Dear design office,

Our group studies manual handling in smelters and their stores. For the next field study we need a full-body load exoskeleton: a frame that a worker wears, which lifts what he would otherwise lift by hand and takes the weight to the floor. We will build 30 a year in our own workshop and send them to several sites.

It must handle 60 kg and refuse more. The load's handles lie as low as 250 mm above the floor and have to come up to 1.05 m, with 1 m of lift in no more than 8 seconds. A shift is eight hours with up to 100 lifts, each followed by a set-down, on one charge. Our supplies are 24 V, and the running draw may not pass 330 W. We want the load on each hand measured, room for a small gas and temperature logger, and an emergency stop within the wearer's reach.

Wearers are 1.70 to 1.90 m tall, in work boots up to 102 mm wide at the heel and 125 mm at the ball. While he stands or walks on the level, the load's weight should not go through his legs or back. Without a load he must still be able to squat and climb steps. The whole thing should weigh 22 kg.

It has to pass an 800 mm doorway, and come apart with hand tools for our transit cases, which are 900 by 700 by 600 mm inside. The halls are dry but dusty.

We aim at 9,000 euros each for parts and labour. The workshop is a general machining and welding shop. It can't harden steel, and there is no money for injection moulds or casting dies.

Please tell us plainly where a target can't be reached.

Regards,
Field Ergonomics Group

**Design reasoning**

**What one leg has to hold**

1. *Worst case.* In walking, one leg carries payload and frame: (60 + 22) kg × 9.81 = 804 N. The hip joint must sit outside the wearer's hip, 237 mm from the middle, so it is tilted sideways with 804 × 0.237 = 190 N m. The leg leans inward until the sole is under the load, so the lever shrinks to 163 mm at the knee: 131 N m. With the weight on the toe, 126 mm ahead of the ankle, the ankle's stop takes 101 N m.

**Where to spend 330 W**

2. *Unpowered legs.* Powered knees could lift by standing up. Raising 804 N by 0.4 m in 1.5 s takes 214 W at the joints, or 357 W from the battery at 60% efficiency. That breaks the limit and adds at least two drives to the mass and the cost. So the legs only carry, and one winch lifts.

3. *One winch for two ropes.* A motor and reducer weigh 3.0 kg, and a second set would cost that again. One keyed shaft through a worm reducer carries a drum on each side. Both hooks therefore rise together; they can't be moved separately.

4. *Drive.* The drums wind at 16 mm radius: 600 N × 0.016 m = 9.6 N m. Half a turn of rope contact in the booms at a friction of 0.1 multiplies this by 1.37, to 13.2 N m. A 250 W motor gives 0.8 N m × 30 × 0.7 = 16.8 N m, and the size 030 reducer is rated 15. At 100 rpm the hooks run at 168 mm/s. A spring-applied brake of 1 N m faces 9.6 / 30 = 0.32 N m.

**Getting the rope over the shoulders**

5. *Booms.* Each is a 31.75 × 2.1 mm tube of 6061-T6, bent in two halves that meet in a collar. The hook's 300 N hangs 386 mm ahead of the clamps: 116 N m, or 85 MPa. Two clamps 70 mm apart hold the boom.

6. *Rope outlet.* A sheave at the tip would have less friction, but guides the rope in one plane only, and a carried load swings every way. A hard-anodised bell mouth of 16 mm radius takes the rope up to 55° off its axis. The 2.5 mm UHMWPE rope breaks at 5.7 kN and sees 0.41 kN at the drum.

**A back that is half aluminium, half steel**

7. *Frame and yoke.* The back frame is TIG-welded from seven 6061 tubes. The yoke between the hips is sized for the hip's full 190 N m, which would be 68 MPa at its lightening holes. Welded 6061 would keep little reserve for repeated loading there, so the yoke is S355 square tube, 31.75 × 3 mm. The two weldments bolt together, with a shim picked at assembly. Square 7075 arms slide into the yoke, take the torque by their shape, and set the hip width in three steps.

**Joints that tilt harder than they turn**

8. *Bushes.* At the hip, 190 N m over bushes 32 mm apart, plus half the weight, is 6.3 kN. A thin 20 mm ball bearing is rated near 2.3 kN static. PTFE-lined bushes 10 mm long bear it with 32 MPa and need no grease to hold dust. The knee's stand 40 mm apart and bear at most about 20 MPa, with all the weight on the toe, when the knee's stop presses on the pin too. The roll pin's take the toe's 101 N m and the weight with 42 MPa.

9. *Straight knee without a latch.* A latch would need a control on each leg. Instead the pin lies 15 mm behind the leg's line, so weight presses the knee straight against a rubber pad. This works up to atan(15/422) + atan(15/480) = 3.8° of bend.

10. *Thigh in steel, shank in aluminium.* The thigh's slider takes 155 N m across its 12.7 mm thickness: 275 MPa by simple bending, and an estimated 315 locally. Repeated at every step, that is beyond 7075. Slider, swivel and thigh tube are of pre-hardened 42CrMo4, which needs no hardening afterwards. With 3 mm walls the tube's mouths would see up to 615 MPa until they bed in, and bar this thick yields at about 650, so the walls are 5 mm, grown outward round the same bore. At the shank's slider only 57 N m are left sideways: 83 MPa, or about 130 with the toe's 101 N m added, against a yield near 500 for 7075. Whether its tapped holes last under repeated steps has to be shown by cycling the first build.

11. *Fit.* The thigh moves ±30 mm on a ball detent pin and the shank ±45 mm on screws, both in 15 mm steps.

12. *Stooping.* A 300 N gas spring at each hip has a lever of 5 mm upright and 59 mm at 90°, so it is nearly idle in standing, resists a step of 30° with 8 N m, and gives 18 N m in a deep stoop.

**Stopping the hooks**

13. *Safety chain.* The stop button sits behind the right boom's tip. It feeds the contactor's coil and the brake, so opening it cuts the motor and brakes the winch. A lift needs a rocker and a held button on the same hand control, and both upper limit switches closed. The inner sheaves run on load cells, and the winch blocks above 60 kg.

14. *Cables.* Coiled cords, 370 mm closed, follow the hand controls down. No wire runs to the legs.

**Making 30 a year without moulds**

- Frame, yoke, leg tubes and sliders: sawn stock, drilled in jigs. Frame and shanks share one 38.1 × 19.05 mm tube size. The thigh tubes, 42.1 × 23.05 mm, are milled from pre-hardened bar, and a contractor wire-cuts their bores.
- Hip, knee and yoke arm pieces: milled 7075, since forging dies can't pay. The roots of the knee pieces and the arms are filleted against fatigue.
- Pins and drum shaft: turned from pre-hardened bar. Drums, sheaves, guides and ankle pieces: turned aluminium.
- Plates, discs, brackets and stirrups: laser-cut, and folded where needed.
- Rear cover: ABS formed over a plug, with 6° of draft. Small covers: printed PETG.
- Pads, cushions and harness: cut flat.
- Bought: motor unit, reducer, battery, bearings, bushes, load cells, gas springs, switches, buckles.

**Putting it on its legs**

1. Weld and coat the back frame, yoke and stirrups; set the rivet nuts.
2. Bolt the yoke to the frame with its shims; fit clamps and booms.
3. Build the winch, sheaves and boards on their plate, and screw it to the frame from the front.
4. Fit ropes, hand controls, battery, wiring and covers.
5. Build each leg from the hip down, slide its arm into the yoke and bolt it.
6. Add belt and vest, then hang a 75 kg proof load.

For service, a rope's knot lies in a pocket that opens on the drum's rim, so it comes out with the bearing block in place.

**Check against the brief**

The changes named below aren't drawn in the model that follows yet. The brakes at knee and hip hold up its release.

- 60 kg lifted: met by calculation, 13.2 N m needed against 15 rated. The booms' friction of 0.1 is assumed and to be tested; the rating is reached at 0.14.
- Refusing more, and load on each hand: to be tested. The cells sit before the booms, so friction shifts their reading between lifting and lowering and must be calibrated out.
- Handle height: met. The hooks reach down to about 170 mm on the longest legs and up to about 1,210 mm on the shortest.
- 1 m in 8 s: met by calculation, 6.0 s at full speed, which leaves 2 s for slowing down toward the ends.
- 100 lifts a charge: met by calculation. 240 Wh less 48 for electronics (6 W for 8 h), at 1.32 Wh a cycle (330 W for 14.4 s), gives 145.
- 24 V, 330 W: met by calculation. A full lift takes 13.2 / 16.8 of the motor's 13 A, so 10.2 A × 24 V + 18 W = 263 W. At the motor's full rating it would be just 330 W, and starting may briefly draw 20 A.
- Logger: met for room, 96 × 42 × 30 mm on the winch plate. It sits under the rear cover above the motor, so its readings have to be checked there for heat and delay; if they are off, it must move outside.
- Emergency stop: reach to be tested on wearers.
- Wearers: met in leg length, ±75 mm against about ±53 needed. The back frame has one length, so the shoulders' fit has to be tried on the shortest and the tallest.
- Boots: met, but barely: of 106 and 129 mm between the ears, the straps' webbing leaves 102.5 and 125.5.
- Weight kept off the wearer: missed in part. It reaches the floor only on nearly straight knees; past 3.8° his own knee holds it. The load also hangs 214 mm ahead of the hips, and of its 126 N m he must hold about 106 upright and far more in a stoop. Full loads are lifted upright only, and he must balance them by leaning back, since the ankles turn freely. Each knee and hip needs a one-way brake against bending, closed by the load in its own leg but not by the empty frame. The rope outlets lie 548 mm above the hips, so 10° of forward lean puts the load 306 mm ahead, and one hip's must hold 589 N × 0.306 m − 20 = 160 N m; weight, cost and the strength of yoke and thigh under it have to be worked out.
- Squat and steps unloaded: met for steps, since 60° at the hip, 75° at the knee and 15° at the ankle raise the foot about 210 mm; missed in part for the squat, which ends halfway. With the heels down, the ankle's 20° and the hip's 90° prevent a full one. That needs wider ankle notches, a later hip stop and a re-hung gas spring, whose angles and places have to be worked out: is the half squat enough for you?
- 22 kg: missed, estimated 25.9 kg. The steel thighs are part of it, and the hip's tilt rises to about 200 N m. At 60 kg they must stay steel, and the brakes add more: may the frame be heavier, or should it carry less?
- Doorway: met, about 640 mm at the widest hip setting.
- Transit cases: met. Each leg comes off with one bolt at the yoke, and parts at its detent pin. The back unit is about 731 × 520 × 520 mm with soft parts folded in, and the lower leg up to 830 mm long.
- Dust: to be tested, since the bushes have no seals. The rear cover's 5 mm vents also let it in to the boards, which need a protective coating that isn't specified yet.
- 9,000 euros: not costed. Unpowered legs, one drive, shared tube and no moulds serve it. Parts and hours, brakes included, must be priced before release.
- Weakest spot: the thigh tube's mouths, whose break means a fall. Against 3 mm walls, 5 mm lower the stress with the square of the thickness where they bend, 615 × (3/5)² = 221 MPa, and at least with the thickness itself, 615 × 3/5 = 369 MPa, until they bed in. The steel yields at about 650. The first build is to be cycled. At the shortest setting the cuff's screws clear the tube by 0.6 mm.

design.py (build123d, millimetres) builds the pieces and their assembly, and ends with product, the parts list, where each made piece names the folder of its shop programs. Its other words: bodies: what moves as one, the first standing still; joins: how the copies of a body hold; joints: a tree, each at 0 in the pose drawn; stops: copies that meet at the end of a range; loops: pins that close a linkage; couples: gears, screws, belts and cables; cables: drawn only; order: each copy with the way it comes from, and how far; show: about six seconds of the product at work; stands: false if it is held, hung or bolted down; slings: cloth or cord fast to two bodies; carries: the load of its use; yearly: how many are made in a year; spec: the ratings, loads, sizes and flows of such a product; drives: what moves each axis; tools: tool points with their payload; balances: it walks, flies, swims or balances; harnesses: wires and cables with their ends, holds and runs, cut to length; tolerances: datums, sizes and fits that matter, by piece. Part 1 of 5:

FILE: design.py
"""Industrial load exoskeleton: two passive legs, a back frame, and a battery winch whose ropes run through two shoulder booms.

Trunk sizes count from the middle between the hips: x to the wearer's left, y backward, z up. Handed pieces are drawn for the left side.
"""

import math
from collections import namedtuple
from contextlib import contextmanager

from build123d import *


X, Y, Z = Vector(1, 0, 0), Vector(0, 1, 0), Vector(0, 0, 1)
SIDES = {1: "left", -1: "right"}
PITCH = {3: 0.5, 4: 0.7, 5: 0.8, 6: 1, 7: 0.75, 8: 1.25}
CLEAR = {3: 3.4, 4: 4.5, 5: 5.5, 6: 6.6, 8: 9}
LEAD_IN, DOWEL_PRESS = 0.4, 0.02
RIVET_NUT, CLINCH_HOLE = {4: (6, 10), 5: (7, 11)}, 5.4  # a rivet nut's hole and set length; the hole of an M4 clinch nut
PAYLOAD_KG = 60

# Stock
TUBE_W, TUBE_D, WALL, THIN_WALL = 19.05, 38.1, 3, 2.1
BAR_W, BAR_D = 12.7, 31.75
SHEET, PLATE_T, DISC_T, TRAY_T = 2.28, 2.66, 3.04, 1.52

RANGE = {"hip": (-15, 90), "swing": (-5, 30), "twist": (-15, 15), "knee": (0, 120), "ankle": (-20, 20), "roll": (-10, 10)}
TRUNK_LEAN = 4.5
STRIDE = {1: {"hip": -2, "swing": 1, "twist": 0, "knee": 2}, -1: {"hip": 36, "swing": 10, "twist": 7, "knee": 93, "ankle": 18, "roll": -8}}

# Links
HIP_X, SPLAY = 237, 10
SWING_DROP, THIGH, SHANK = 70, 352, 480
KNEE_BACK = 15  # the load line passes ahead of the pin and holds the knee on its stop
SHANK_IN, ROLL_IN, ANKLE_HEIGHT = 20, 44, 80

# Hip and knee: a tongue in a fork. On one leg the load tilts the hip with 190 N m and the knee with 130, so the bushes sit in the cheeks, 32 and 40 apart, and bear 32 and 20 MPa
HEAD_R, TONGUE, SHIM = 30, 20, 0.5
PIN_D, SEAT_D, WIDE_PIN_D, WIDE_SEAT_D, BUSH_PRESS = 20, 23, 22, 25, 0.04  # ISO 3547 wrapped bushes in H7 seats
JOURNAL_PLAY, PIN_PRESS = 0.03, 0.04  # f7 in the bushes, s6 in the tongue
FORK_GAP = TONGUE + 2 * SHIM + 0.2
DISC_D, DISC_PCD = 58, 46
LINK_W, BOSS_W, HIP_CROTCH, SHORT_BUSH = 37, 42, 31, 10
HIP_PIN_END, PIN_BORE, PIN_NECK_D = BOSS_W / 2 + 0.3, (12, 30), 10
LINK_STUD, BRACKET_STUD, STRUT_X = (-51, -36), (103, 92), 35
STRUT_BODY, STRUT_ROD = 120, 124
BRACKET_ARM, BRACKET_EDGE = 31, 9
KNEE_CHEEKS, KNEE_CROTCH, KNEE_PAD, FORK_END = (-29.5, 16.5), 45, 3, 59
KNEE_BOSS_D, KNEE_BOSS_X, FORK_ROOT_R, FORK_SWEEP_R, FORK_HEEL_R, FORK_EDGE_R = 38, FORK_GAP / 2 + SHORT_BUSH, 6.5, 12.5, 10, 2
CHEEK_POCKET_R, CHEEK_POCKET_W, CHEEK_POCKET_ARC, CHEEK_POCKET_DEPTH = 21, 11, 24, 16.5
STEM_D, STEM_FLARE, STEM_FOOT, STEM_TOP, ROOT_R = 44, 12, 40, 106, 2.286

# Side swing and thigh twist
SWING_PIN_D, SWING_SEAT_D, SWING_CROTCH = 12, 14, 19
SMALL_DISC_D, SMALL_DISC_PCD = 37, 25
KNUCKLE_W, KNUCKLE_T, KNUCKLE_D, KNUCKLE_SHOULDER, KNUCKLE_END = 37, 37, 54, 21, 46
SPIGOT_D, SPIGOT_SEAT_D, BUSH_FLANGE = 20, 23, 1.5  # ISO 3547 wrapped bushes
JOURNAL_D, JOURNAL_SEAT_D, JOURNAL_BUSH, JOURNAL_TOP = 25, 28, 15, -21
SPIGOT_TOP, SPIGOT_BORE, TWIST_PIN_Z, TWIST_PIN_D, TWIST_PIN_L = -9.5, (12, 28), -26, 6, 50

# Leg tubes and sliders
TANG, TANG_SCREWS, FRONT_SCREW = 42, (16, 33), 8
SHANK_TANG, SHANK_TANG_SCREWS = 54, (30, 45)
THIGH_TUBE, THIGH_SLIDER = (-204, -54), (STEM_FOOT - THIGH, -127)
SLIDER_FLUTE = (11.113, 3.175)
SLIDER_NOTCH = (19.05, 19)  # its width, and how deep its centre lies
STEM_RIB_W, STEM_RELIEF, CUFF_SCREW_ROOM = 10.6, 0.1, 1.8
SHANK_TUBE, SHANK_SLIDER = (-406, -70), (-SHANK - 27, -302)
STEP, LOCK_Z, LOCK_HOLE = 15, -194, 8.2
SHANK_SCREWS = (-394, -394 + 2 * STEP)
STEM_SCREWS, STEM_FRONT_SCREWS = (77, 90), (47, 98)
CUFF_Z, CUFF_GAP, CUFF_RIB, CUFF_R, CUFF_STRAP, CUFF_POST_W = -268, 51.5, 6.35, 88, 50, 19.05
CUFF_IN = CUFF_R + CUFF_POST_W
CUFF_SCREWS, RIB_SCREWS = (-17, 17), (-10, 10)
CUFF_SEAT, CUFF_FLAT, CUFF_LAP, LOOP_TAPE_ARC, THIGH_PAD_ARC = 30, 10, (75, 20), 65, 50  # the lap's degrees on the inner and the outer side

# Ankle and foot
ANKLE_D, ANKLE_W, ANKLE_PCD = 46, 15, 36
DOG_R, DOG_H, DOG_HALF = 16, 7, 20
ANKLE_NECK_D, ANKLE_NECK_L, TAIL_D, TAIL_SEAT_D, THIN_FLANGE = 22, 13, 15, 17, 1  # ISO 3547 wrapped bush
ROLL_PIN_D, ROLL_PIN_L, HUB_TONGUE, LUG_T, LUG_GAP, LUG_REACH, OUTRIGGER = 10, 45, 25, 7.94, 26, 12, 12
STIRRUP_T, TREAD_T, HEEL_W, TOE_W, HEEL_Y, TOE_Y = 2.66, 5, 106, 129, 62, -126  # for boots up to 102 at the heel and 125 at the ball
BINDING_W, BINDING_SLOT, BINDING_BAR = 25, (27, 4), 6
Binding = namedtuple("Binding", "y z tilt rise arch width between")  # its inner slot, its lean, how much higher the outer slot and the crown lie, its width, and the room between its ears
BINDINGS = {"Heel": Binding(22, -46, -50, 20, 76, 25, HEEL_W), "Instep": Binding(-24, -48, 28, 34, 116, 32, HEEL_W), "Toe": Binding(-106, -54, 0, 0, 60, 25, TOE_W)}

# Yoke and back frame
FRAME_Y, YOKE_Z, YOKE, YOKE_HALF, YOKE_EYE_D, YOKE_EYE_PITCH = 172, 72, 31.75, 174, 20, 26
ARM, ARM_START, ARM_BORE, ARM_EDGE, YOKE_BOLT_X, FLANGE_T = 25.4, 78, (18, 80), 1, 102, 10
YOKE_LUG_T, YOKE_SHIM, LUG_SCREWS = 4.76, 1.21, (108, 158)
UPRIGHT_X, UPRIGHT_FOOT, RAIL_Z, RAIL_HALF = 155, 92, (135, 501.5, 571.5), 195
FRAME_X, FRAME_FRONT, FRAME_REAR = UPRIGHT_X + TUBE_W / 2, FRAME_Y - TUBE_D / 2, FRAME_Y + TUBE_D / 2
PLATE_Z = (RAIL_Z[0] - TUBE_W / 2, RAIL_Z[1] + TUBE_W / 2)
PLATE_SCREW_Z, PLATE_SCREW_X, LUMBAR_SCREW_Z, COVER_SCREW_Z = (200, 300, 400, 470), 60, (100, 116), (190, 320, 455)
LEAD_X, CORD_X, GROMMET_D = -116, 125, 14
CLAMP_SIDE, CLAMP_TANG, CLAMP_SCREW_X, CLAMP_EAR, SLIT = 48, 45, 182, 30.5, 4.763
COVER_T, COVER_FLANGE, COVER_DEPTH, COVER_DRAFT, COVER_RIM = 1.5, 1.85, 84, 6, 18
WING = [(FRAME_X, 372), (248, 425), (248, 491), (FRAME_X, 491)]
WING_WALL, WING_DEPTH, WING_SCREWS = 2.5, 40, [(171, 384), (171, 485), (242, 430)]

# Booms
BOOM_X, BOOM_D, BOOM_FOOT, BOOM_TOP = 228, 31.75, 490, 712
REAR_R, FRONT_R, FRONT_BEND, FRONT_Y, FRONT_TIP = 110, 130, 75, -70, 57
COLLAR_D, COLLAR_RIM, COLLAR_SLEEVE, COLLAR_L, COLLAR_Y, COLLAR_SOCKET = 57, 14, 42, 90, -36, 42
COLLAR_SCREWS = (31, 59)
PLUG_D, PLUG_RIM, PLUG_L, GUIDE_RIM = 33, 10, 18, 3
GUIDE_D, GUIDE_L, THROAT_D, BELL_R, BELL_ANGLE, MAGNET_D, MAGNET_T = 16, 14.5, 5, 16, 55, 28, 6
GUIDE_FLANGE_T, BUFFER_BORE, BUFFER_D, BUFFER_T = 1.5, 23, 32, 3
PLUG_SCREW = RAIL_Z[1] - BOOM_FOOT
STOP_BOX, STOP_BORE, STOP_EAR, STOP_FOOT, STOP_TOP, STOP_LEAD, STOP_BODY, LID_T = (30, 40), 25, 21.5, 20, 62, 26.5, 20, 1.52
LID_SCREWS = [(x, y) for x in (-11, 11) for y in (-16, 16)]

# Winch
ROPE_D, DRUM_R, SHEAVE_R, ROPE_TRAVEL, RATIO = 2.5, 16, 18, 1200, 30
REDUCER_FOOT, WORM_OFFSET, REDUCER_HALF, REDUCER_FLANGE = 40, 30, 31.5, 55  # size 030 worm reducer
REDUCER_PAD, REDUCER_SLEEVE = 5, 7.62
DRUM_Y, DRUM_Z = FRAME_FRONT - PLATE_T + REDUCER_SLEEVE + REDUCER_FOOT, 195
REDUCER_SCREWS = [(x, z) for x in (-22, 22) for z in (-27, 27)]
MOTOR_D, MOTOR_L, BRAKE_L, ENCODER_L = 63, 125, 32, 18
MOTOR_SCREWS = [(x, y) for x in (-28, 28) for y in (-28, 28)]
SHAFT_D, DRUM_L, DRUM_FLANGE, KEY_W, KEY_L = 14, 61, 43, 5, 32  # DIN 6885 keys
ROPE_LEAD, ROPE_TURNS, ROPE_GROOVE, ROPE_ANCHOR = 2.8, 15.75, (1.1, 1.1), 10  # the groove's floor and depth; its flanks open at 60 degrees
ROPE_X, BLOCK_X, BLOCK_T, BLOCK_SCREWS, ROLLER_Y = 48, REDUCER_HALF + DRUM_L + 0.2, 12, (-14, 14), 26
SHEAVES = [(ROPE_X + SHEAVE_R, 416), (BOOM_X - SHEAVE_R, 416 + 2 * SHEAVE_R)]
STUD_PCD, STUD_H, KEEPER_T = 25, 15, 1.52
FEELER_X, FEELER_Z, FEELER_W, FEELER_HOLES = 69, DRUM_Z - DRUM_R - ROPE_D / 2, 10.3, [(-20.1, -20.2), (2.1, -9.9)]  # a V3 microswitch, from the top of its roller
FEELER_FOOT_X, FEELER_FOOT_Z, FEELER_SCREWS = 50, 161, (-6, 6)
BOARD, BOARD_AT, BOARD_Y = (70, 112), (107, 308), FRAME_FRONT - PLATE_T + 10
BOARD_HOLES = [(x, y) for x in (-30.5, 30.5) for y in (-51.5, 51.5)]
PANEL_X, PANEL_Y, PANEL_Z, PANEL_HOLES, PANEL_DEPTH = 113, 268, 202, (-18, 18), 32
PANEL_WEB, PANEL_FOOT = 129, [(138, PANEL_Z + s * 22) for s in SIDES]
LOGGER_Z, LOGGER_SCREWS = 464, (-42, 42)
BATTERY, BATTERY_Z, BATTERY_SOCKET = (180, 70, 66), 66, 44
MOUNT_H, POST_MOUNT_Z = 4.5, 546
MOUNTS = {"supply": (LEAD_X, 178, Z), "stop": (-134, 434, Z), "link": (0, 311, X), "cell": (0, 385, X), "sensor": (86, 468, X),
          "left cord": (134, 434, Z), "right cord": (114, 434, Z), "middle": (0, 431, X), "right": (-90, 452, X), "feeler": (FEELER_X, 205, Z)}

# Hand controls: the rope enters at the origin and pulls along y
GRIP_T, GRIP_PLATE, GRIP_END = 13, 1.9, -112
GRIP = [(-38, 36, 4), (-38, -40, 4), (-19, -48, 5), (-19, GRIP_END + 10, 5), (-28, GRIP_END + 5, 2), (-28, GRIP_END, 2), (12, GRIP_END, 4), (12, -10, 4), (6, 0, 2), (-10, 0, 4.1), (-30, 36, 4)]
GRIP_SCREWS = [(-33, 30), (-23, 13), (7, -22), (-17, -39), (-13.5, -54), (6, -97), (-12, -104)]
ROCKER_V, BUTTON_V, ROPE_SEAT, CORD_ENTRY, REED = -20, -75, -30, (-22, -2), (-5, -12)
CORD_BOX_T = 17
HANG = {1: (25, 0, 8), -1: (30, 66, 10)}  # rope showing, turn about it, lean
HOOK_SWING = {1: 10, -1: -10}

CLOTH_T, WEB_T, PAD_T, FOAM_T, LINER_T = 4, 1.5, 5, 10, 1
LOOP_R, LOOP_BEND, LOCK_L, BUCKLE_BAR = 2.35, (35, 2.4), 20, 4.5
LOCK_BASE = 2 * LOOP_R - WEB_T
VEST_FOOT, VEST_LEAN, VEST_HALF, SHOULDER_X = (-138, 318), 8, 112, 116
ZIP_AT, WINDOW_AT = (-50, 112), (34, 152)
SIDE_STRAPS, SIDE_BUCKLE = {"Lower": 40, "Upper": 78}, 145
BELT_Z, BELT_HALF, BELT_END, BELT_FRONT, BELT_SLANT = 92, 196, (112, -112), -134, 32
BELT_SCREWS = [(x, BELT_Z + z) for x in (-60, 60) for z in (-40, 20)]


# ---- Outlines, holes and folds

def polar(r, angle, centre=(0, 0)):
    return centre[0] + r * math.cos(math.radians(angle)), centre[1] + r * math.sin(math.radians(angle))


def ring(d, count, first=90):
    return [polar(d / 2, first + 360 * k / count) for k in range(count)]


def on_stop(distance, angle, along):
    """A point of a stop face that lies at a distance from the pivot and looks toward an angle."""
    return polar(along, angle + 90, polar(distance, angle))


def corner(a, b, c):
    """The rounding of corner b = (x, y, radius): its start, middle and end, and the angle that it turns."""
    p, r = Vector(*b[:2]), b[2] if len(b) > 2 else 0
    u, v = (p - Vector(*a[:2])).normalized(), (Vector(*c[:2]) - p).normalized()
    turn = math.atan2(u.cross(v).Z, u.dot(v))
    back = r * abs(math.tan(turn / 2))
    middle = p + (v - u).normalized() * (r / math.cos(turn / 2) - r) if r else p
    return p - u * back, middle, p + v * back, math.degrees(turn)


def joined(bends, plane):
    edges = []
    for (start, middle, end, *_), following in zip(bends, bends[1:] + bends[:1]):
        if (end - start).length > 1e-6:
            edges.append(Edge.make_three_point_arc(start, middle, end))
        if (following[0] - end).length > 1e-6:
            edges.append(Edge.make_line(end, following[0]))
    face = Face(Wire(edges))
    return plane * (face if face.normal_at().Z > 0 else -face)


def outline(points, plane=Plane.XY):
    """A face through corners (x, y) or (x, y, radius)."""
    return joined([corner(points[k - 1], p, points[(k + 1) % len(points)]) for k, p in enumerate(points)], plane)


def wrapped(circles, plane=Plane.XY):
    """A face whose edge runs anticlockwise round points and circles (x, y, radius); a negative radius is a hollow."""
    nodes = [(Vector(*c[:2]), c[2] if len(c) > 2 else 0) for c in circles]
    out = [math.atan2((q - p).Y, (q - p).X) - math.acos((r - s) / (q - p).length) for (p, r), (q, s) in zip(nodes, nodes[1:] + nodes[:1])]
    bends = []
    for k, (p, r) in enumerate(nodes):
        turn = (out[k] - out[k - 1]) % math.tau - (math.tau if r < 0 else 0)
        bends.append([p + Vector(math.cos(a), math.sin(a)) * r for a in (out[k - 1], out[k - 1] + turn / 2, out[k])])
    return joined(bends, plane)


def oblong(x0, y0, x1, y1, r=0):
    return [(x0, y0, r), (x1, y0, r), (x1, y1, r), (x0, y1, r)]


def both_halves(half, axis=0):
    """An outline that is symmetric in x (axis 0) or in y (axis 1), from one half."""
    return half + [tuple(-v if k == axis else v for k, v in enumerate(p)) for p in reversed(half)]


def half_section(profile):
    """The face to revolve about z, from points (radius, z)."""
    return outline(profile, Plane.XZ)


Drilling = namedtuple("Drilling", "kind at along d depth blind mouth")


def drilled(at, along, d, depth, blind=False, mouth=0):
    return Drilling("drill", Vector(at), along, d, depth, blind, mouth)


def tapped(at, along, d, depth, blind=False):
    return Drilling("tap", Vector(at), along, d, depth, blind, 0)


def reamed(at, along, d, depth, mouth=LEAD_IN):
    return Drilling("ream", Vector(at), along, d, depth, False, mouth)


def bored(at, along, d, depth, mouth=LEAD_IN):
    return Drilling("bore", Vector(at), along, d, depth, False, mouth)


def far_mouth(at, along, d, mouth=LEAD_IN):
    """The chamfer on a seat that is made from its other end."""
    return Drilling("mouth", Vector(at), along, d, mouth + 1, False, mouth)


def flange_mouth(wall):
    """The chamfer that clears the bend under an ISO 3547 bush's flange."""
    return wall + 0.2


def nut_hole(at, along, d):
    """For a countersunk rivet nut in a tube's wall."""
    return drilled(at, along, RIVET_NUT[d][0], WALL, mouth=1)


def hole_shapes(holes):
    """What the holes take away. A blind thread is drilled three pitches deeper."""
    shapes = []
    for h in holes:
        r, start = h.d / 2, -0.5
        profile = [(0, start), (r + h.mouth, start)] + ([(r + h.mouth, 0), (r, h.mouth)] if h.mouth else []) + [(r, h.depth)]
        if h.blind and h.kind == "tap":
            core = (h.d - PITCH[h.d]) / 2
            profile += [(core, h.depth), (core, h.depth + 3 * PITCH[h.d])]
        profile.append((0, profile[-1][1] + 0.6 * profile[-1][0] * h.blind))
        shapes.append(Plane(h.at, z_dir=h.along) * Solid.revolve(half_section(profile), 360, Axis.Z))
    return shapes


Stretch = namedtuple("Stretch", "start end frame turn radius k skew")


class Fold:
    """The middle line of a folded sheet, which starts in the x-z plane; the flat runs along it in x.
    Steps are straight lengths and bends (angle, radius), or (angle, radius, skew) where the bend lies askew."""

    def __init__(self, thickness, at, heading, steps):
        self.thickness, self.stretches, self.length, self.steps = thickness, [], 0, steps
        frame = Pos(at[0], 0, at[1]) * Rot(Y=-heading)
        for step in steps:
            turn, radius, skew = (*step, 0)[:3] if isinstance(step, tuple) else (0, 0, 0)
            inner = radius - thickness / 2
            k = 0.38 if inner < 1.01 * thickness else 0.43 if inner < 3 * thickness else 0.5
            length = math.radians(abs(turn)) * (inner + k * thickness) / math.cos(math.radians(skew)) if turn else step
            self.stretches.append(Stretch(self.length, self.length + length, frame, turn, radius, k, skew))
            self.length += length
            frame = self.moved(self.stretches[-1], 1)

    def extended(self, before=(), after=()):
        """With more steps at its ends, each listed outward; the rest stays in its place."""
        fold = Fold(self.thickness, (0, 0), 0, [*reversed(before), *self.steps, *after])
        shift = self.stretches[0].frame * fold.stretches[len(before)].frame.inverse()
        fold.stretches = [s._replace(frame=shift * s.frame) for s in fold.stretches]
        return fold

    @classmethod
    def through(cls, thickness, points):
        steps, last = [], Vector(*points[0])
        for a, b, c in zip(points, points[1:], points[2:]):
            start, _, end, turn = corner(a, b, c)
            steps += [(start - last).length, (turn, b[2])]
            last = end
        heading = math.degrees(math.atan2(points[1][1] - points[0][1], points[1][0] - points[0][0]))
        return cls(thickness, points[0], heading, steps + [(Vector(*points[-1]) - last).length])

    @staticmethod
    def hinge(s):
        """The axis of a bend, in the frame of its start."""
        return Axis((0, 0, math.copysign(s.radius, s.turn)), Vector(*polar(1, 90 - s.skew)))

    @classmethod
    def moved(cls, s, share):
        run = (s.end - s.start) * share
        if not s.turn:
            return s.frame * Pos(run, 0, 0)
        axis = cls.hinge(s)
        return s.frame * Location(axis.position + axis.direction * run * axis.direction.X, axis.direction, -s.turn * share) * Pos(-axis.position)

    def plane(self, x):
        """The sheet's middle plane at x of the flat."""
        s = next(s for s in self.stretches if x <= s.end + 1e-6)
        return Plane(self.moved(s, (x - s.start) / (s.end - s.start)))

    def flat_x(self, stretch, point):
        """Where a point beside a straight stretch lies in the flat."""
        s = self.stretches[stretch]
        return s.start + Plane(s.frame).to_local_coords(Vector(point[0], 0, point[1])).X

    def panels(self, flat):
        """The flat's straight panels and bends, each in its place."""
        half, solids, box = self.thickness / 2, [], flat.bounding_box()
        skews = {x: s.skew for s in self.stretches if s.turn for x in (s.start, s.end)}

        def across(x, skew):
            return [(x + y * math.tan(math.radians(skew)), y) for y in (box.min.Y - 0.1, box.max.Y + 0.1)]

        for s in self.stretches:
            for face in (flat & outline(across(s.start, skews.get(s.start, 0)) + across(s.end, skews.get(s.end, 0))[::-1]) or Sketch()).faces():
                if not s.turn:
                    solids.append(s.frame * Solid.extrude(face.translate((-s.start, 0, -half)), Z * self.thickness))
                    continue
                stations, wider = [s.start + (s.end - s.start) * k / 8 for k in range(9)], 1 / math.cos(math.radians(s.skew))
                spans = [(face & Edge.make_line(*across(min(max(x, s.start + 1e-6), s.end - 1e-6), s.skew))).bounding_box() for x in stations]
                sections = [self.moved(s, k / 8) * Rot(Z=-s.skew) * outline(oblong(b.min.Y * wider, -half, b.max.Y * wider, half), Plane.YZ) for k, b in enumerate(spans)]
                if not s.skew and all(abs(b.min.Y - spans[0].min.Y) + abs(b.max.Y - spans[0].max.Y) < 1e-4 for b in spans):
                    axis = self.hinge(s).located(s.frame)
                    solids.append(Solid.revolve(sections[0], abs(s.turn), Axis(axis.position, axis.direction * -s.turn)))
                else:
                    solids.append(Solid.make_loft([f.outer_wire() for f in sections]))
        return solids


def blank(points, holes=(), windows=()):
    """A flat blank with round holes (x, y, d) and windows."""
    with BuildSketch() as flat:
        add(outline(points))
        for x, y, d in holes:
            with Locations((x, y)):
                Circle(d / 2, mode=Mode.SUBTRACT)
        for window in windows:
            add(outline(window), mode=Mode.SUBTRACT)
    return flat.face()


def plate(flat, thickness, holes=()):
    with BuildPart() as piece:
        extrude(flat, thickness, dir=Z)
        if holes:
            add(hole_shapes(holes), mode=Mode.SUBTRACT)
    return piece.part


def folded(flat, fold, holes=()):
    with BuildPart() as piece:
        add(fold.panels(flat))
        if holes:
            add(hole_shapes(holes), mode=Mode.SUBTRACT)
    return piece.part


def webbing(fold, width, holes=()):
    """A length of webbing with screw holes along its middle, and its fold."""
    return blank(oblong(0, -width / 2, fold.length, width / 2), [(x, 0, CLEAR[4]) for x in holes]), fold


def doubled_back(side, bar, length):
    """The steps of webbing round a bar of that width, and back on itself for a length."""
    angle, r = LOOP_BEND
    c, n = polar(1, angle)
    ramp = (LOCK_BASE - 2 * r * (1 - c)) / n
    return [(side * 180, LOOP_R), bar, (side * angle, r), ramp, (-side * angle, r), length - bar - 2 * r * n - ramp * c]


def turned(profile, holes=()):
    with BuildPart() as piece:
        revolve(half_section(profile), Axis.Z)
        if holes:
            add(hole_shapes(holes), mode=Mode.SUBTRACT)
    return piece.part


Section = namedtuple("Section", "w h wall r")
LEG_TUBE, SLIDER = Section(TUBE_W, TUBE_D, WALL, 2), Section(BAR_W, BAR_D, 0, 0.5)
THIGH_SECTION = Section(TUBE_W + 4, TUBE_D + 4, WALL + 2, 2)  # the leg tube's bore in thicker walls
YOKE_TUBE, NUT_BAR = Section(YOKE, YOKE, WALL, 4.5), Section(BAR_W, 25.4, 0, 0.5)


def sawn(section, ends, holes):
    """A drilled length of tube or bar along z."""
    with BuildPart() as piece:
        with BuildSketch(Plane.XY.offset(ends[0])):
            RectangleRounded(section.w, section.h, section.r)
            if section.wall:
                x, y = section.w / 2 - section.wall, section.h / 2 - section.wall
                add(outline(oblong(-x, -y, x, y, max(section.r - section.wall, 0))), mode=Mode.SUBTRACT)
        extrude(amount=ends[1] - ends[0])
        add(hole_shapes(holes), mode=Mode.SUBTRACT)
    return piece.part


def other_hand(left, about=Plane.YZ):
    with BuildPart() as piece:
        add(left)
        mirror(about=about, mode=Mode.REPLACE)
    return piece.part


# ---- Hip

ARM_Y = (FRAME_Y + (TONGUE / 2 + FLANGE_T) * math.sin(math.radians(SPLAY))) / math.cos(math.radians(SPLAY))
FLANGE_SCREWS = [(ARM_Y + y, YOKE_Z + s * z) for y, z in ((0, 23), (-32, 14)) for s in SIDES]
BRACKET_EYE, BRACKET_EYE_D = (ARM_Y - 12, YOKE_Z), 24  # lightens the end between the flange's screws
HIP_BRACKET_HOLES = [reamed((TONGUE / 2, 0, 0), -X, PIN_D, TONGUE), drilled((TONGUE / 2, *BRACKET_EYE), -X, BRACKET_EYE_D, TONGUE),
                     *(tapped((TONGUE / 2, *p), -X, 6, TONGUE) for p in FLANGE_SCREWS + [BRACKET_STUD])]


def make_hip_bracket():
    """A solid arm, since the load twists it. Flats ahead of and under the head stop the hip link."""
    top, low, _, ahead = FLANGE_SCREWS
    back, high = -90 - RANGE["hip"][0], top[1] + BRACKET_EDGE
    side = [(0, 0, HEAD_R), on_stop(HIP_CROTCH, back, 10), on_stop(HIP_CROTCH, back, 26), (56, 14, -30), (117, high - BRACKET_ARM - 18, -18), (*ahead, BRACKET_EDGE),
            (*low, BRACKET_EDGE), (*top, BRACKET_EDGE), (110, high - 30, 30), (12 - HIP_CROTCH, 30, 12), (-HIP_CROTCH, 10)]
    with BuildPart() as bracket:
        extrude(wrapped(side, Plane.YZ), TONGUE / 2, both=True)
        add(hole_shapes(HIP_BRACKET_HOLES), mode=Mode.SUBTRACT)
    return bracket.part


def bush_seats(wide, narrow):
    """The seats in a fork's two cheeks, whose faces lie at those x; they are bored in line."""
    return [bored((wide, 0, 0), -X, WIDE_SEAT_D, wide), bored((0, 0, 0), -X, SEAT_D, LEAD_IN - narrow, 0), far_mouth((narrow, 0, 0), X, SEAT_D)]


SWING_CHEEK = HEAD_R - KNUCKLE_T / 2 - 1.1
HIP_LINK_HOLES = [*bush_seats(BOSS_W / 2, -BOSS_W / 2), reamed((0, -HEAD_R, -SWING_DROP), Y, SWING_PIN_D, 2 * HEAD_R),
                  *(tapped((s * BOSS_W / 2, *p), -s * X, 3, 6, True) for s in SIDES for p in ring(DISC_PCD, 5)),
                  *(tapped((s * LINK_W / 2, *LINK_STUD), -s * X, 6, 12, True) for s in SIDES),
                  *(tapped((x, s * HEAD_R, z - SWING_DROP), -s * Y, 3, SWING_CHEEK) for s in SIDES for x, z in ring(SMALL_DISC_PCD, 3))]


def make_hip_link():
    """Two forks across each other, with a nose for the gas spring."""
    foot, (nose_y, nose_z) = -SWING_DROP - LINK_W / 2, LINK_STUD
    side = [(0, 0, HEAD_R), (-HEAD_R - 7, nose_z + 15, -7), (nose_y, nose_z, 8), (-HEAD_R - 5, nose_z - 13, -5), (-HEAD_R, foot), (HEAD_R, foot)]
    with BuildPart() as link:
        extrude(wrapped(side, Plane.YZ), LINK_W / 2, both=True)
        extrude(wrapped([(LINK_W / 2, 40), (-LINK_W / 2, 40), (0, -SWING_DROP, LINK_W / 2)], Plane.XZ), 70, both=True, mode=Mode.INTERSECT)
        Cylinder(HEAD_R, BOSS_W, rotation=(0, 90, 0))
        with Locations((0, 0, -HIP_CROTCH)):
            Box(FORK_GAP, 140, 70, align=(Align.CENTER, Align.CENTER, Align.MIN), mode=Mode.SUBTRACT)
        with Locations((0, 0, SWING_CROTCH - SWING_DROP)):
            Box(LINK_W, 2 * (HEAD_R - SWING_CHEEK), 50, align=(Align.CENTER, Align.CENTER, Align.MAX), mode=Mode.SUBTRACT)
        add(hole_shapes(HIP_LINK_HOLES), mode=Mode.SUBTRACT)
    return link.part


KNUCKLE_BORES = [(JOURNAL_SEAT_D, -KNUCKLE_END, JOURNAL_BUSH - KNUCKLE_END, flange_mouth(BUSH_FLANGE)), (JOURNAL_D + 0.5, JOURNAL_BUSH - KNUCKLE_END, JOURNAL_TOP + 1, 0),
                 (SPIGOT_SEAT_D, JOURNAL_TOP + 1, SPIGOT_TOP + 0.5, 0)]
HIP_KNUCKLE_HOLES = [reamed((0, -KNUCKLE_T / 2, 0), Y, SWING_SEAT_D, KNUCKLE_T, flange_mouth(THIN_FLANGE)), far_mouth((0, KNUCKLE_T / 2, 0), -Y, SWING_SEAT_D, flange_mouth(THIN_FLANGE)),
                     reamed((0, -KNUCKLE_D / 2, TWIST_PIN_Z), Y, TWIST_PIN_D - DOWEL_PRESS, KNUCKLE_D),
                     *(bored((0, 0, low), Z, d, high - low, mouth) for d, low, high, mouth in KNUCKLE_BORES)]


def make_hip_knuckle():
    """Its inner shoulder carries the trunk when the wearer stands on one leg."""
    inward, outward = (90 - a for a in RANGE["swing"])
    side = both_halves([(22, -KNUCKLE_END), (KNUCKLE_D / 2, 5 - KNUCKLE_END), (KNUCKLE_D / 2, -KNUCKLE_SHOULDER, 1), (KNUCKLE_T / 2, -KNUCKLE_SHOULDER, 4.1), (KNUCKLE_T / 2, 20)])
    front = [(-30, -50), (30, -50), on_stop(SWING_CROTCH, outward, -12), on_stop(SWING_CROTCH, outward, -4), on_stop(SWING_CROTCH, inward, 8), on_stop(SWING_CROTCH, inward, 20)]
    with BuildPart() as knuckle:
        extrude(outline(side, Plane.YZ), KNUCKLE_W / 2, both=True)
        extrude(outline(front, Plane.XZ), KNUCKLE_D, both=True, mode=Mode.INTERSECT)
        add(hole_shapes(HIP_KNUCKLE_HOLES), mode=Mode.SUBTRACT)
    return knuckle.part


def joint_pin(wide_end, narrow_end):
    """Three steps along z, from the tongue's middle: the seat passes through the wide bush untouched, and is pressed into the tongue up to the shoulder."""
    wide, seat, narrow, half = (WIDE_PIN_D - JOURNAL_PLAY) / 2, (PIN_D + PIN_PRESS) / 2, (PIN_D - JOURNAL_PLAY) / 2, TONGUE / 2
    return [(0, -wide_end), (wide - 0.5, -wide_end), (wide, 0.5 - wide_end), (wide, -half - 0.8), (wide - 0.2, -half), (seat, -half), (seat, half - 1), (narrow, half),
            (narrow, narrow_end - 1), (narrow - 0.4, narrow_end)]


HIP_PIN = [*joint_pin(HIP_PIN_END, HIP_PIN_END), (0, HIP_PIN_END)], [tapped((0, 0, s * HIP_PIN_END), -s * Z, 6, 12, True) for s in SIDES]
NECK_START, NECK_END = -KNEE_CHEEKS[0] - 0.3, -KNEE_CHEEKS[0] + DISC_T + 0.3
KNEE_PIN = ([*joint_pin(KNEE_BOSS_X, NECK_START), (PIN_NECK_D / 2, NECK_START), (PIN_NECK_D / 2, NECK_END), (0, NECK_END)],
            [tapped((0, 0, NECK_END), -Z, 6, 13.5, True), drilled((0, 0, -KNEE_BOSS_X), Z, *PIN_BORE, True)])


def make_hip_pin():
    """A washer at each end keeps it in the bracket, and covers the bush."""
    return turned(*HIP_PIN)


def make_knee_pin():
    """Its neck turns in the disc, and a flanged screw on the neck keeps it in the tongue."""
    return turned(*KNEE_PIN)


SWING_PIN = (both_halves([(0, HEAD_R), (SWING_PIN_D / 2 - 0.62, HEAD_R), (SWING_PIN_D / 2 - 0.02, HEAD_R - 0.6)], 1),
             [tapped((0, 0, s * HEAD_R), -s * Z, 5, 11, True) for s in SIDES])


def make_swing_pin():
    return turned(*SWING_PIN)


def disc_flat(d, holes):
    with BuildSketch() as flat:
        Circle(d / 2)
        for x, y, size in holes:
            with Locations((x, y)):
                Circle(size / 2, mode=Mode.SUBTRACT)
    return flat.face(), DISC_T


def joint_disc_flat():
    return disc_flat(DISC_D, [(0, 0, PIN_NECK_D + 0.8), (11, 0, 5), *((*p, CLEAR[3]) for p in ring(DISC_PCD, 5, 0))])


def hip_disc_flat():
    return disc_flat(DISC_D, [(0, 0, 26), *((*p, CLEAR[3]) for p in ring(DISC_PCD, 5, 0))])


def swing_disc_flat():
    return disc_flat(SMALL_DISC_D, [(0, 0, CLEAR[5]), *((*p, CLEAR[3]) for p in ring(SMALL_DISC_PCD, 3, 0))])


def make_joint_disc():
    return plate(*joint_disc_flat())


def make_hip_disc():
    return plate(*hip_disc_flat())


def make_swing_disc():
    return plate(*swing_disc_flat())


# ---- Thigh

def tang_threads(x, y, top, screws=TANG_SCREWS):
    return [*(tapped((x - BAR_W / 2, y, top - z), X, 6, BAR_W) for z in screws), tapped((x, y - BAR_D / 2, top - FRONT_SCREW), Y, 5, 11, True)]


def tube_holes(top, screws=TANG_SCREWS, tube=LEG_TUBE):
    return [*(drilled((-tube.w / 2, 0, top - z), X, CLEAR[6], tube.wall) for z in screws), drilled((0, -tube.h / 2, top - FRONT_SCREW), Y, CLEAR[5], tube.wall)]


SWIVEL_END, TANG_ROOT, SWIVEL_SEAT = THIGH_TUBE[1] - TANG, THIGH_TUBE[1] + 1.5, -KNUCKLE_END - BUSH_FLANGE
THIGH_SWIVEL = [(0, SWIVEL_END), (BAR_D / 2 - 1, SWIVEL_END), (BAR_D / 2, SWIVEL_END + 1), (BAR_D / 2, SWIVEL_SEAT), (JOURNAL_D / 2 - 0.02, SWIVEL_SEAT, 2),
                (JOURNAL_D / 2 - 0.02, JOURNAL_TOP - 0.8), (JOURNAL_D / 2 - 0.8, JOURNAL_TOP), (SPIGOT_D / 2 - 0.02, JOURNAL_TOP, 1),
                (SPIGOT_D / 2 - 0.02, SPIGOT_TOP - 0.6), (SPIGOT_D / 2 - 0.6, SPIGOT_TOP), (0, SPIGOT_TOP)]
THIGH_SWIVEL_HOLES = [drilled((0, 0, SPIGOT_TOP), -Z, *SPIGOT_BORE, True), *tang_threads(0, 0, THIGH_TUBE[1])]


def make_thigh_swivel():
    """Runs in two bushes. 190 N m bend the journal's root with 120 MPa and the tang's with 215, so it is of steel, and both roots are filleted.
    The cross pin lies in the neutral plane, and meets the slot's ends at the ends of the twist"""
    slot = JOURNAL_D * math.sin(math.radians(RANGE["twist"][1]) + math.asin(TWIST_PIN_D / JOURNAL_D))
    with BuildPart() as swivel:
        revolve(half_section(THIGH_SWIVEL), Axis.Z)
        for s in SIDES:
            flat = [(s * BAR_W / 2, SWIVEL_END), (s * BAR_D, SWIVEL_END), (s * BAR_D, TANG_ROOT), (s * BAR_W / 2, TANG_ROOT, ROOT_R)]
            extrude(outline(flat, Plane.XZ), BAR_D, both=True, mode=Mode.SUBTRACT)
        with BuildSketch(Plane.XZ), Locations((0, TWIST_PIN_Z)):
            SlotOverall(slot, TWIST_PIN_D + 0.4)
        extrude(amount=JOURNAL_D, both=True, mode=Mode.SUBTRACT)
        add(hole_shapes(THIGH_SWIVEL_HOLES), mode=Mode.SUBTRACT)
    return swivel.part


THIGH_TUBE_CUT = THIGH_SECTION, THIGH_TUBE, tube_holes(THIGH_TUBE[1], tube=THIGH_SECTION) + [drilled((-THIGH_SECTION.w / 2, 0, LOCK_Z), X, LOCK_HOLE, THIGH_SECTION.w)]
THIGH_SLIDER_CUT = SLIDER, THIGH_SLIDER, [*(drilled((-BAR_W / 2, 0, LOCK_Z + k * STEP), X, LOCK_HOLE, BAR_W) for k in range(-2, 3)),
                                          *(tapped((-BAR_W / 2, 0, z), X, 6, BAR_W) for z in [z - THIGH for z in STEM_SCREWS] + [CUFF_Z + z for z in CUFF_SCREWS]),
                                          *(tapped((0, -BAR_D / 2, z - THIGH), Y, 5, 9.5, True) for z in STEM_FRONT_SCREWS)]


def make_thigh_tube_left():
    """Of steel, since the swivel's tang and the slider prise its two short sockets open at every step. Walls of 3 would see up to 615 MPa there, those of 5 at most 369."""
    return sawn(*THIGH_TUBE_CUT)


def make_thigh_tube_right():
    return other_hand(make_thigh_tube_left())


def make_thigh_slider():
    """Of steel: one leg's 155 N m bend it with 315 MPa. A flute in each face sinks the holes to half the thickness, where their edges bear less than that.
    A notch lightens the tip, where the moment runs out."""
    width, depth = SLIDER_FLUTE
    notch, reach = SLIDER_NOTCH
    with BuildPart() as slider:
        add(sawn(*THIGH_SLIDER_CUT))
        with BuildSketch(), GridLocations(BAR_W, 0, 2, 1):
            Rectangle(2 * depth, width)
        extrude(amount=-THIGH, mode=Mode.SUBTRACT)
        with BuildSketch(Plane.YZ), Locations((0, THIGH_SLIDER[1])):
            SlotCenterToCenter(2 * reach, notch, rotation=90)
        extrude(amount=BAR_W, both=True, mode=Mode.SUBTRACT)
    return slider.part


CUFF_POST_CUT = SLIDER._replace(w=CUFF_POST_W), (-CUFF_GAP / 2, CUFF_GAP / 2), [
    *(drilled((-CUFF_POST_W / 2, 0, z), X, CLEAR[6], CUFF_POST_W, mouth=3.42) for z in CUFF_SCREWS), tapped((-CUFF_POST_W / 2, 0, 0), X, 6, CUFF_POST_W),
    *(tapped((0, y, s * CUFF_GAP / 2), -s * Z, 5, 9.5, True) for s in SIDES for y in RIB_SCREWS)]


def make_cuff_post():
    return sawn(*CUFF_POST_CUT)


def cuff_rib_flat():
    """Reaches round the front of the thigh."""
    thigh = (-CUFF_IN, 0)
    with BuildSketch() as flat:
        add(wrapped([(-2, -31, 2), (-8, 34, 8), (*polar(CUFF_R + 6, 46, thigh), 6), thigh, (*polar(CUFF_R + 3, -124, thigh), 3), (9 - CUFF_IN, -13, CUFF_R - 0.5)]))
        with Locations(thigh):
            Circle(CUFF_R + 0.5, mode=Mode.SUBTRACT)
        add(outline(oblong(-CUFF_POST_W - CLOTH_T, -30, -12, 30)))
        with Locations(*((-CUFF_POST_W / 2, y) for y in RIB_SCREWS)):
            Circle(CLEAR[5] / 2, mode=Mode.SUBTRACT)
        with Locations((-12, 33)):
            SlotOverall(14, 5, rotation=112, mode=Mode.SUBTRACT)
    return flat.face(), CUFF_RIB


def make_cuff_rib():
    return plate(*cuff_rib_flat())


CUFF_MIDDLE = CUFF_R - CLOTH_T / 2
CUFF_CORNER = CUFF_MIDDLE - CUFF_FLAT


def cuff_front(thickness, out, arc):
    """A layer that lies so far outside the strap's inner end, and runs on for an arc toward the post."""
    start = polar(CUFF_MIDDLE + out, -90 - CUFF_LAP[0], (0, CUFF_FLAT - CUFF_SEAT / 2))
    return Fold(thickness, start, -CUFF_LAP[0], [(CUFF_LAP[0], CUFF_MIDDLE + out), CUFF_FLAT, (arc, CUFF_CORNER + out)])


def thigh_strap_flat():
    """Its ends lap in front by 155, on hook-and-loop tape that holds 600 N in shear."""
    lap, side = CLOTH_T + 2 * WEB_T, CUFF_SEAT - 2 * CUFF_FLAT
    fold = cuff_front(CLOTH_T, 0, 90).extended(after=[CUFF_SEAT, (90, CUFF_CORNER), CUFF_FLAT + lap, (90, CUFF_MIDDLE), side, (90, CUFF_MIDDLE + lap), CUFF_FLAT, (CUFF_LAP[1], CUFF_CORNER + lap)])
    return blank(oblong(0, -CUFF_STRAP / 2, fold.length, CUFF_STRAP / 2), [(fold.stretches[3].start + CUFF_SEAT / 2, 0, CLEAR[6])]), fold


def make_thigh_strap():
    return folded(*thigh_strap_flat())


def make_cuff_tape(layer, arc):
    return folded(*webbing(cuff_front(WEB_T, (CLOTH_T + WEB_T) / 2 + layer * WEB_T, arc), CUFF_STRAP))


def thigh_pad_flat():
    """Keeps the thigh off the post and the ribs. The strap's screw and washer lie 5 deep in its hole"""
    inset = (CLOTH_T + FOAM_T) / 2
    wing = [(THIGH_PAD_ARC, CUFF_CORNER - inset)]
    fold = Fold(FOAM_T, (CUFF_MIDDLE - inset, -CUFF_SEAT / 2), 90, [CUFF_SEAT]).extended(wing, wing)
    return blank(oblong(0, -CUFF_STRAP / 2, fold.length, CUFF_STRAP / 2), [(fold.length / 2, 0, 26)]), fold


def make_thigh_pad():
    return folded(*thigh_pad_flat())


# ---- Knee

STEM_STEP, STEM_FLOOR, STEM_SEAT = STEM_FOOT + 3, BAR_W / 2 + STEM_RELIEF, BAR_W / 2 - SLIDER_FLUTE[1]
KNEE_TONGUE_HOLES = [reamed((TONGUE / 2, 0, 0), -X, PIN_D, TONGUE), *(drilled((TONGUE / 2, -KNEE_BACK, z), -X, CLEAR[6], TONGUE / 2 - STEM_SEAT) for z in STEM_SCREWS),
                     *(drilled((STEM_SEAT, -KNEE_BACK, THIGH + CUFF_Z + z), X, CLEAR[6], CUFF_SCREW_ROOM, True) for z in CUFF_SCREWS),
                     *(drilled((0, -KNEE_BACK - STEM_D / 2, z), Y, CLEAR[5], (STEM_D - BAR_D) / 2) for z in STEM_FRONT_SCREWS)]


def make_knee_tongue_left():
    """Its toe meets the fork's pad at the straight knee, its heel the fork itself at the deepest squat.
    The slider lies in the stem, whose rear flange thickens toward the root: 100 MPa there on one leg.
    The slider seats on a rib that stands in its flute, so that the two screws clamp solid metal; the cuff screws end in its dimples"""
    reach, bent, front, rear = KNEE_CROTCH - KNEE_PAD, RANGE["knee"][1] - 90, -KNEE_BACK - STEM_D / 2, -KNEE_BACK + STEM_D / 2
    side = [(-33, 6 - reach, 6), (-14, -reach), (0, 0, HEAD_R), on_stop(KNEE_CROTCH, bent, 6), on_stop(KNEE_CROTCH, bent, 17), (rear + STEM_FLARE + 10, 54, -12), (rear, STEM_TOP),
            (front, STEM_TOP), (front - 7, 37, -7), (-38, 27, 3)]
    half, rib = BAR_D / 2 + 0.1, STEM_RIB_W / 2
    channel = [(-half, half, STEM_SEAT), (-half, -rib, STEM_FLOOR), (rib, half, STEM_FLOOR)]
    with BuildPart() as tongue:
        extrude(wrapped(side, Plane.YZ), TONGUE / 2, both=True)
        extrude(outline([(-TONGUE, STEM_STEP), (-BAR_W / 2, STEM_STEP, ROOT_R), (-BAR_W / 2, STEM_TOP), (-TONGUE, STEM_TOP)], Plane.XZ), 50, both=True, mode=Mode.SUBTRACT)
        for y0, y1, floor in channel:
            extrude(outline(oblong(y0 - KNEE_BACK, STEM_FOOT - 5, y1 - KNEE_BACK, STEM_TOP + 10, 5), Plane.YZ.offset(floor)), -TONGUE, mode=Mode.SUBTRACT)
        add(hole_shapes(KNEE_TONGUE_HOLES), mode=Mode.SUBTRACT)
    return tongue.part


def make_knee_tongue_right():
    return other_hand(make_knee_tongue_left())


KNEE_FORK_HOLES = [*bush_seats(KNEE_BOSS_X, KNEE_CHEEKS[0]), *(tapped((KNEE_CHEEKS[0], *p), X, 3, 6.5, True) for p in ring(DISC_PCD, 5)),
                   *tang_threads(-SHANK_IN, -KNEE_BACK, SHANK_TUBE[1], SHANK_TANG_SCREWS)]
FORK_TANG_END = SHANK_TUBE[1] - SHANK_TANG
FORK_CHEEK = [(0, 0, HEAD_R), (-36, -KNEE_CROTCH, 5), (-36, -FORK_END - 16, 5), (-7, -FORK_END - 16, 5), (15, -KNEE_CROTCH, 5)]


def make_knee_fork_left():
    """The tang leaves the fork in a fillet all round, widest on the side that is pulled: one leg's 104 N m give 150 MPa there.
    Its screws lie far in, where the tube has taken over the moment. Pockets between the disc's screws lighten the thick cheek."""
    inner, outer = KNEE_CHEEKS
    side = [(y - KNEE_BACK, z, *r) for y, z, *r in both_halves([(BAR_D / 2, FORK_TANG_END), (BAR_D / 2, -FORK_END, FORK_ROOT_R), (BAR_D / 2 + FORK_ROOT_R, -FORK_END), (BAR_D / 2 + FORK_ROOT_R, -KNEE_CROTCH)])]
    near, far, bridge = -SHANK_IN - BAR_W / 2, -SHANK_IN + BAR_W / 2, SHANK_TUBE[1] + FORK_SWEEP_R
    front = [(2 * inner, 2 * HEAD_R), (2 * inner, -FORK_END), (near, -FORK_END, FORK_ROOT_R), (near, FORK_TANG_END), (far, FORK_TANG_END), (far, bridge, FORK_SWEEP_R),
             (outer, bridge, FORK_HEEL_R), (outer, 2 * HEAD_R)]
    with BuildPart() as fork:
        extrude(wrapped(FORK_CHEEK, Plane.YZ.offset(inner)), outer - inner)
        fillet(fork.edges().filter_by(Plane.YZ), FORK_EDGE_R)
        split(bisect_by=Plane.XY.offset(-FORK_END))
        extrude(outline(side, Plane.YZ.offset(inner)), outer - inner)
        extrude(outline(front, Plane.XZ), 2 * HEAD_R, both=True, mode=Mode.INTERSECT)
        with BuildSketch(Plane.YZ):
            Circle(KNEE_BOSS_D / 2)
        extrude(amount=KNEE_BOSS_X)
        with Locations((0, 0, -KNEE_CROTCH)):
            Box(FORK_GAP, 100, 90, align=(Align.CENTER, Align.CENTER, Align.MIN), mode=Mode.SUBTRACT)
        with BuildSketch(Plane.YZ.offset(inner)):
            with BuildLine(mode=Mode.PRIVATE):
                path = CenterArc((0, 0), CHEEK_POCKET_R, -90 - CHEEK_POCKET_ARC / 2, CHEEK_POCKET_ARC)
            with PolarLocations(0, 5):
                SlotArc(path, CHEEK_POCKET_W)
        extrude(amount=CHEEK_POCKET_DEPTH, mode=Mode.SUBTRACT)
        add(hole_shapes(KNEE_FORK_HOLES), mode=Mode.SUBTRACT)
    return fork.part


def make_knee_fork_right():
    return other_hand(make_knee_fork_left())


def knee_pad_flat():
    return blank(oblong(-TONGUE / 2, -38, TONGUE / 2, -2, 2)), KNEE_PAD


def make_knee_pad():
    return plate(*knee_pad_flat())


# ---- Shank, ankle and foot

ANKLE_DOWELS = ring(ANKLE_PCD, 2, 55)
SHANK_TUBE_CUT = LEG_TUBE, SHANK_TUBE, tube_holes(SHANK_TUBE[1], SHANK_TANG_SCREWS) + [drilled((-TUBE_W / 2, 0, z), X, CLEAR[6], WALL) for z in SHANK_SCREWS]
SHANK_SLIDER_CUT = SLIDER, SHANK_SLIDER, [*(tapped((BAR_W / 2, 0, SHANK_SCREWS[0] + k * STEP), -X, 6, BAR_W) for k in range(-3, 6)), drilled((BAR_W / 2, 0, -SHANK), -X, ANKLE_NECK_D, BAR_W),
                                          *(drilled((BAR_W / 2, 0, s * ANKLE_PCD / 2 - SHANK), -X, CLEAR[5], BAR_W) for s in SIDES),
                                          *(reamed((-BAR_W / 2, y, z - SHANK), X, 5, BAR_W) for y, z in ANKLE_DOWELS)]


def make_shank_tube_left():
    return sawn(*SHANK_TUBE_CUT)


def make_shank_tube_right():
    return other_hand(make_shank_tube_left())


def make_shank_slider():
    return sawn(*SHANK_SLIDER_CUT)


ANKLE_STEP, ANKLE_GROOVE = 4, (6, 8, ANKLE_D / 2 - 1)
DOG_TOP, NECK_R = ANKLE_W + DOG_H, ANKLE_NECK_D / 2 - 0.1

ANKLE_HOUSING = ([(NECK_R - 0.3, -ANKLE_NECK_L), (NECK_R, 0.8 - ANKLE_NECK_L), (NECK_R, 0), (ANKLE_D / 2 - 1, 0), (ANKLE_D / 2, 1), (ANKLE_D / 2, DOG_TOP - 0.5), (ANKLE_D / 2 - 0.5, DOG_TOP)],
                 [(DOG_R, DOG_TOP), (DOG_R, ANKLE_W), (SPIGOT_SEAT_D / 2 + flange_mouth(BUSH_FLANGE), ANKLE_W), (SPIGOT_SEAT_D / 2, ANKLE_W - flange_mouth(BUSH_FLANGE)),
                  (SPIGOT_SEAT_D / 2, ANKLE_STEP), (TAIL_SEAT_D / 2, ANKLE_STEP), (TAIL_SEAT_D / 2, flange_mouth(THIN_FLANGE) - ANKLE_NECK_L),
                  (TAIL_SEAT_D / 2 + flange_mouth(THIN_FLANGE), -ANKLE_NECK_L)])
ANKLE_HOUSING_HOLES = [*(tapped((0, s * ANKLE_PCD / 2, 0), Z, 5, 9.5, True) for s in SIDES), *(reamed((x, -y, 0), Z, 5 - DOWEL_PRESS, ANKLE_W) for x, y in ANKLE_DOWELS)]


def sectors(inner, half):
    """Two opposite sectors outside a radius, with round corners."""
    r, middle = 3.3, inner + 3.4
    inset = half - math.degrees(math.asin(r / middle))
    return [wrapped([*(polar(ANKLE_D, a + k * half) for k in (-1, 1)), (*polar(middle, a + inset), r), (0, 0, -inner), (*polar(middle, a - inset), r)]) for a in (90, 270)]


def make_ankle_housing():
    """Two dogs stand in the hub's notches, and stop the ankle against 100 N m; two dowels, in holes reamed through both pieces, pass that on to the slider.
    Its neck reaches through the slider and holds a second bush, so that the overhung foot loads neither with more than 20 MPa."""
    low, high, floor = ANKLE_GROOVE
    with BuildPart() as housing:
        revolve(half_section(ANKLE_HOUSING[0] + ANKLE_HOUSING[1]), Axis.Z)
        revolve(half_section(oblong(floor, low, ANKLE_D, high)), Axis.Z, mode=Mode.SUBTRACT)
        with BuildSketch(Plane.XY.offset(ANKLE_W)):
            Circle(ANKLE_D / 2 + 1)
            add(sectors(DOG_R + 0.4, DOG_HALF), mode=Mode.SUBTRACT)
        extrude(amount=DOG_H, mode=Mode.SUBTRACT)
        add(hole_shapes(ANKLE_HOUSING_HOLES), mode=Mode.SUBTRACT)
    return housing.part


HUB_START, HUB_SEAT, HUB_BACK, HUB_NECK, HUB_ROLL = -ANKLE_NECK_L - THIN_FLANGE - 0.2, ANKLE_W + BUSH_FLANGE, 23, 15, ROLL_IN - BAR_W / 2


def hub_cone(r):
    """The hub's end is a flat cone, which the stirrup's wall meets at the ends of the roll."""
    c, n = polar(1, RANGE["roll"][1])
    return HUB_ROLL + (LUG_REACH - r * n) / c


HUB_END = hub_cone(4)
TAIL_R, HUB_R = (TAIL_D - JOURNAL_PLAY) / 2, (SPIGOT_D - JOURNAL_PLAY) / 2
ANKLE_HUB = [(0, HUB_START), (TAIL_R - 0.4, HUB_START), (TAIL_R, HUB_START + 1), (TAIL_R, ANKLE_STEP + 0.5, 1), (HUB_R - 0.4, ANKLE_STEP + 0.5), (HUB_R, ANKLE_STEP + 1.3),
             (HUB_R, HUB_SEAT, 1.5), (ANKLE_D / 2 - 0.5, HUB_SEAT), (ANKLE_D / 2, HUB_SEAT + 0.5),
             (ANKLE_D / 2, HUB_BACK - 1), (ANKLE_D / 2 - 1, HUB_BACK), (HUB_NECK, HUB_BACK), (HUB_NECK, hub_cone(HUB_NECK)), (4, HUB_END), (0, HUB_END)]
ANKLE_HUB_HOLES = [tapped((0, 0, HUB_START), Z, 6, 12.5, True), reamed((-HUB_TONGUE / 2, 0, HUB_ROLL), X, ROLL_PIN_D, HUB_TONGUE), tapped((0, -HUB_NECK, HUB_ROLL), Y, 5, HUB_NECK - ROLL_PIN_D / 2 + 1)]


def make_ankle_hub():
    with BuildPart() as hub:
        revolve(half_section(ANKLE_HUB), Axis.Z)
        with Locations(*((s * HUB_TONGUE, 0, HUB_BACK + 1) for s in SIDES)):
            Box(HUB_TONGUE, ANKLE_D, 30, align=(Align.CENTER, Align.CENTER, Align.MIN), mode=Mode.SUBTRACT)
        extrude(sectors(DOG_R, DOG_HALF + RANGE["ankle"][1]), HUB_BACK, mode=Mode.SUBTRACT)
        add(hole_shapes(ANKLE_HUB_HOLES), mode=Mode.SUBTRACT)
    return hub.part


ROLL_PIN_R = ROLL_PIN_D / 2 - 0.01  # f7
ROLL_PIN, ROLL_GROOVE = both_halves([(0, ROLL_PIN_L / 2), (ROLL_PIN_R - 0.5, ROLL_PIN_L / 2), (ROLL_PIN_R, ROLL_PIN_L / 2 - 1.2)], 1), (-2.5, 2.5, 4.5)


def make_roll_pin():
    """Slides through the bushes and the hub, whose set screw stands in its groove"""
    low, high, floor = ROLL_GROOVE
    with BuildPart() as pin:
        revolve(half_section(ROLL_PIN), Axis.Z)
        revolve(half_section(oblong(floor, low, ROLL_PIN_D, high)), Axis.Z, mode=Mode.SUBTRACT)
    return pin.part
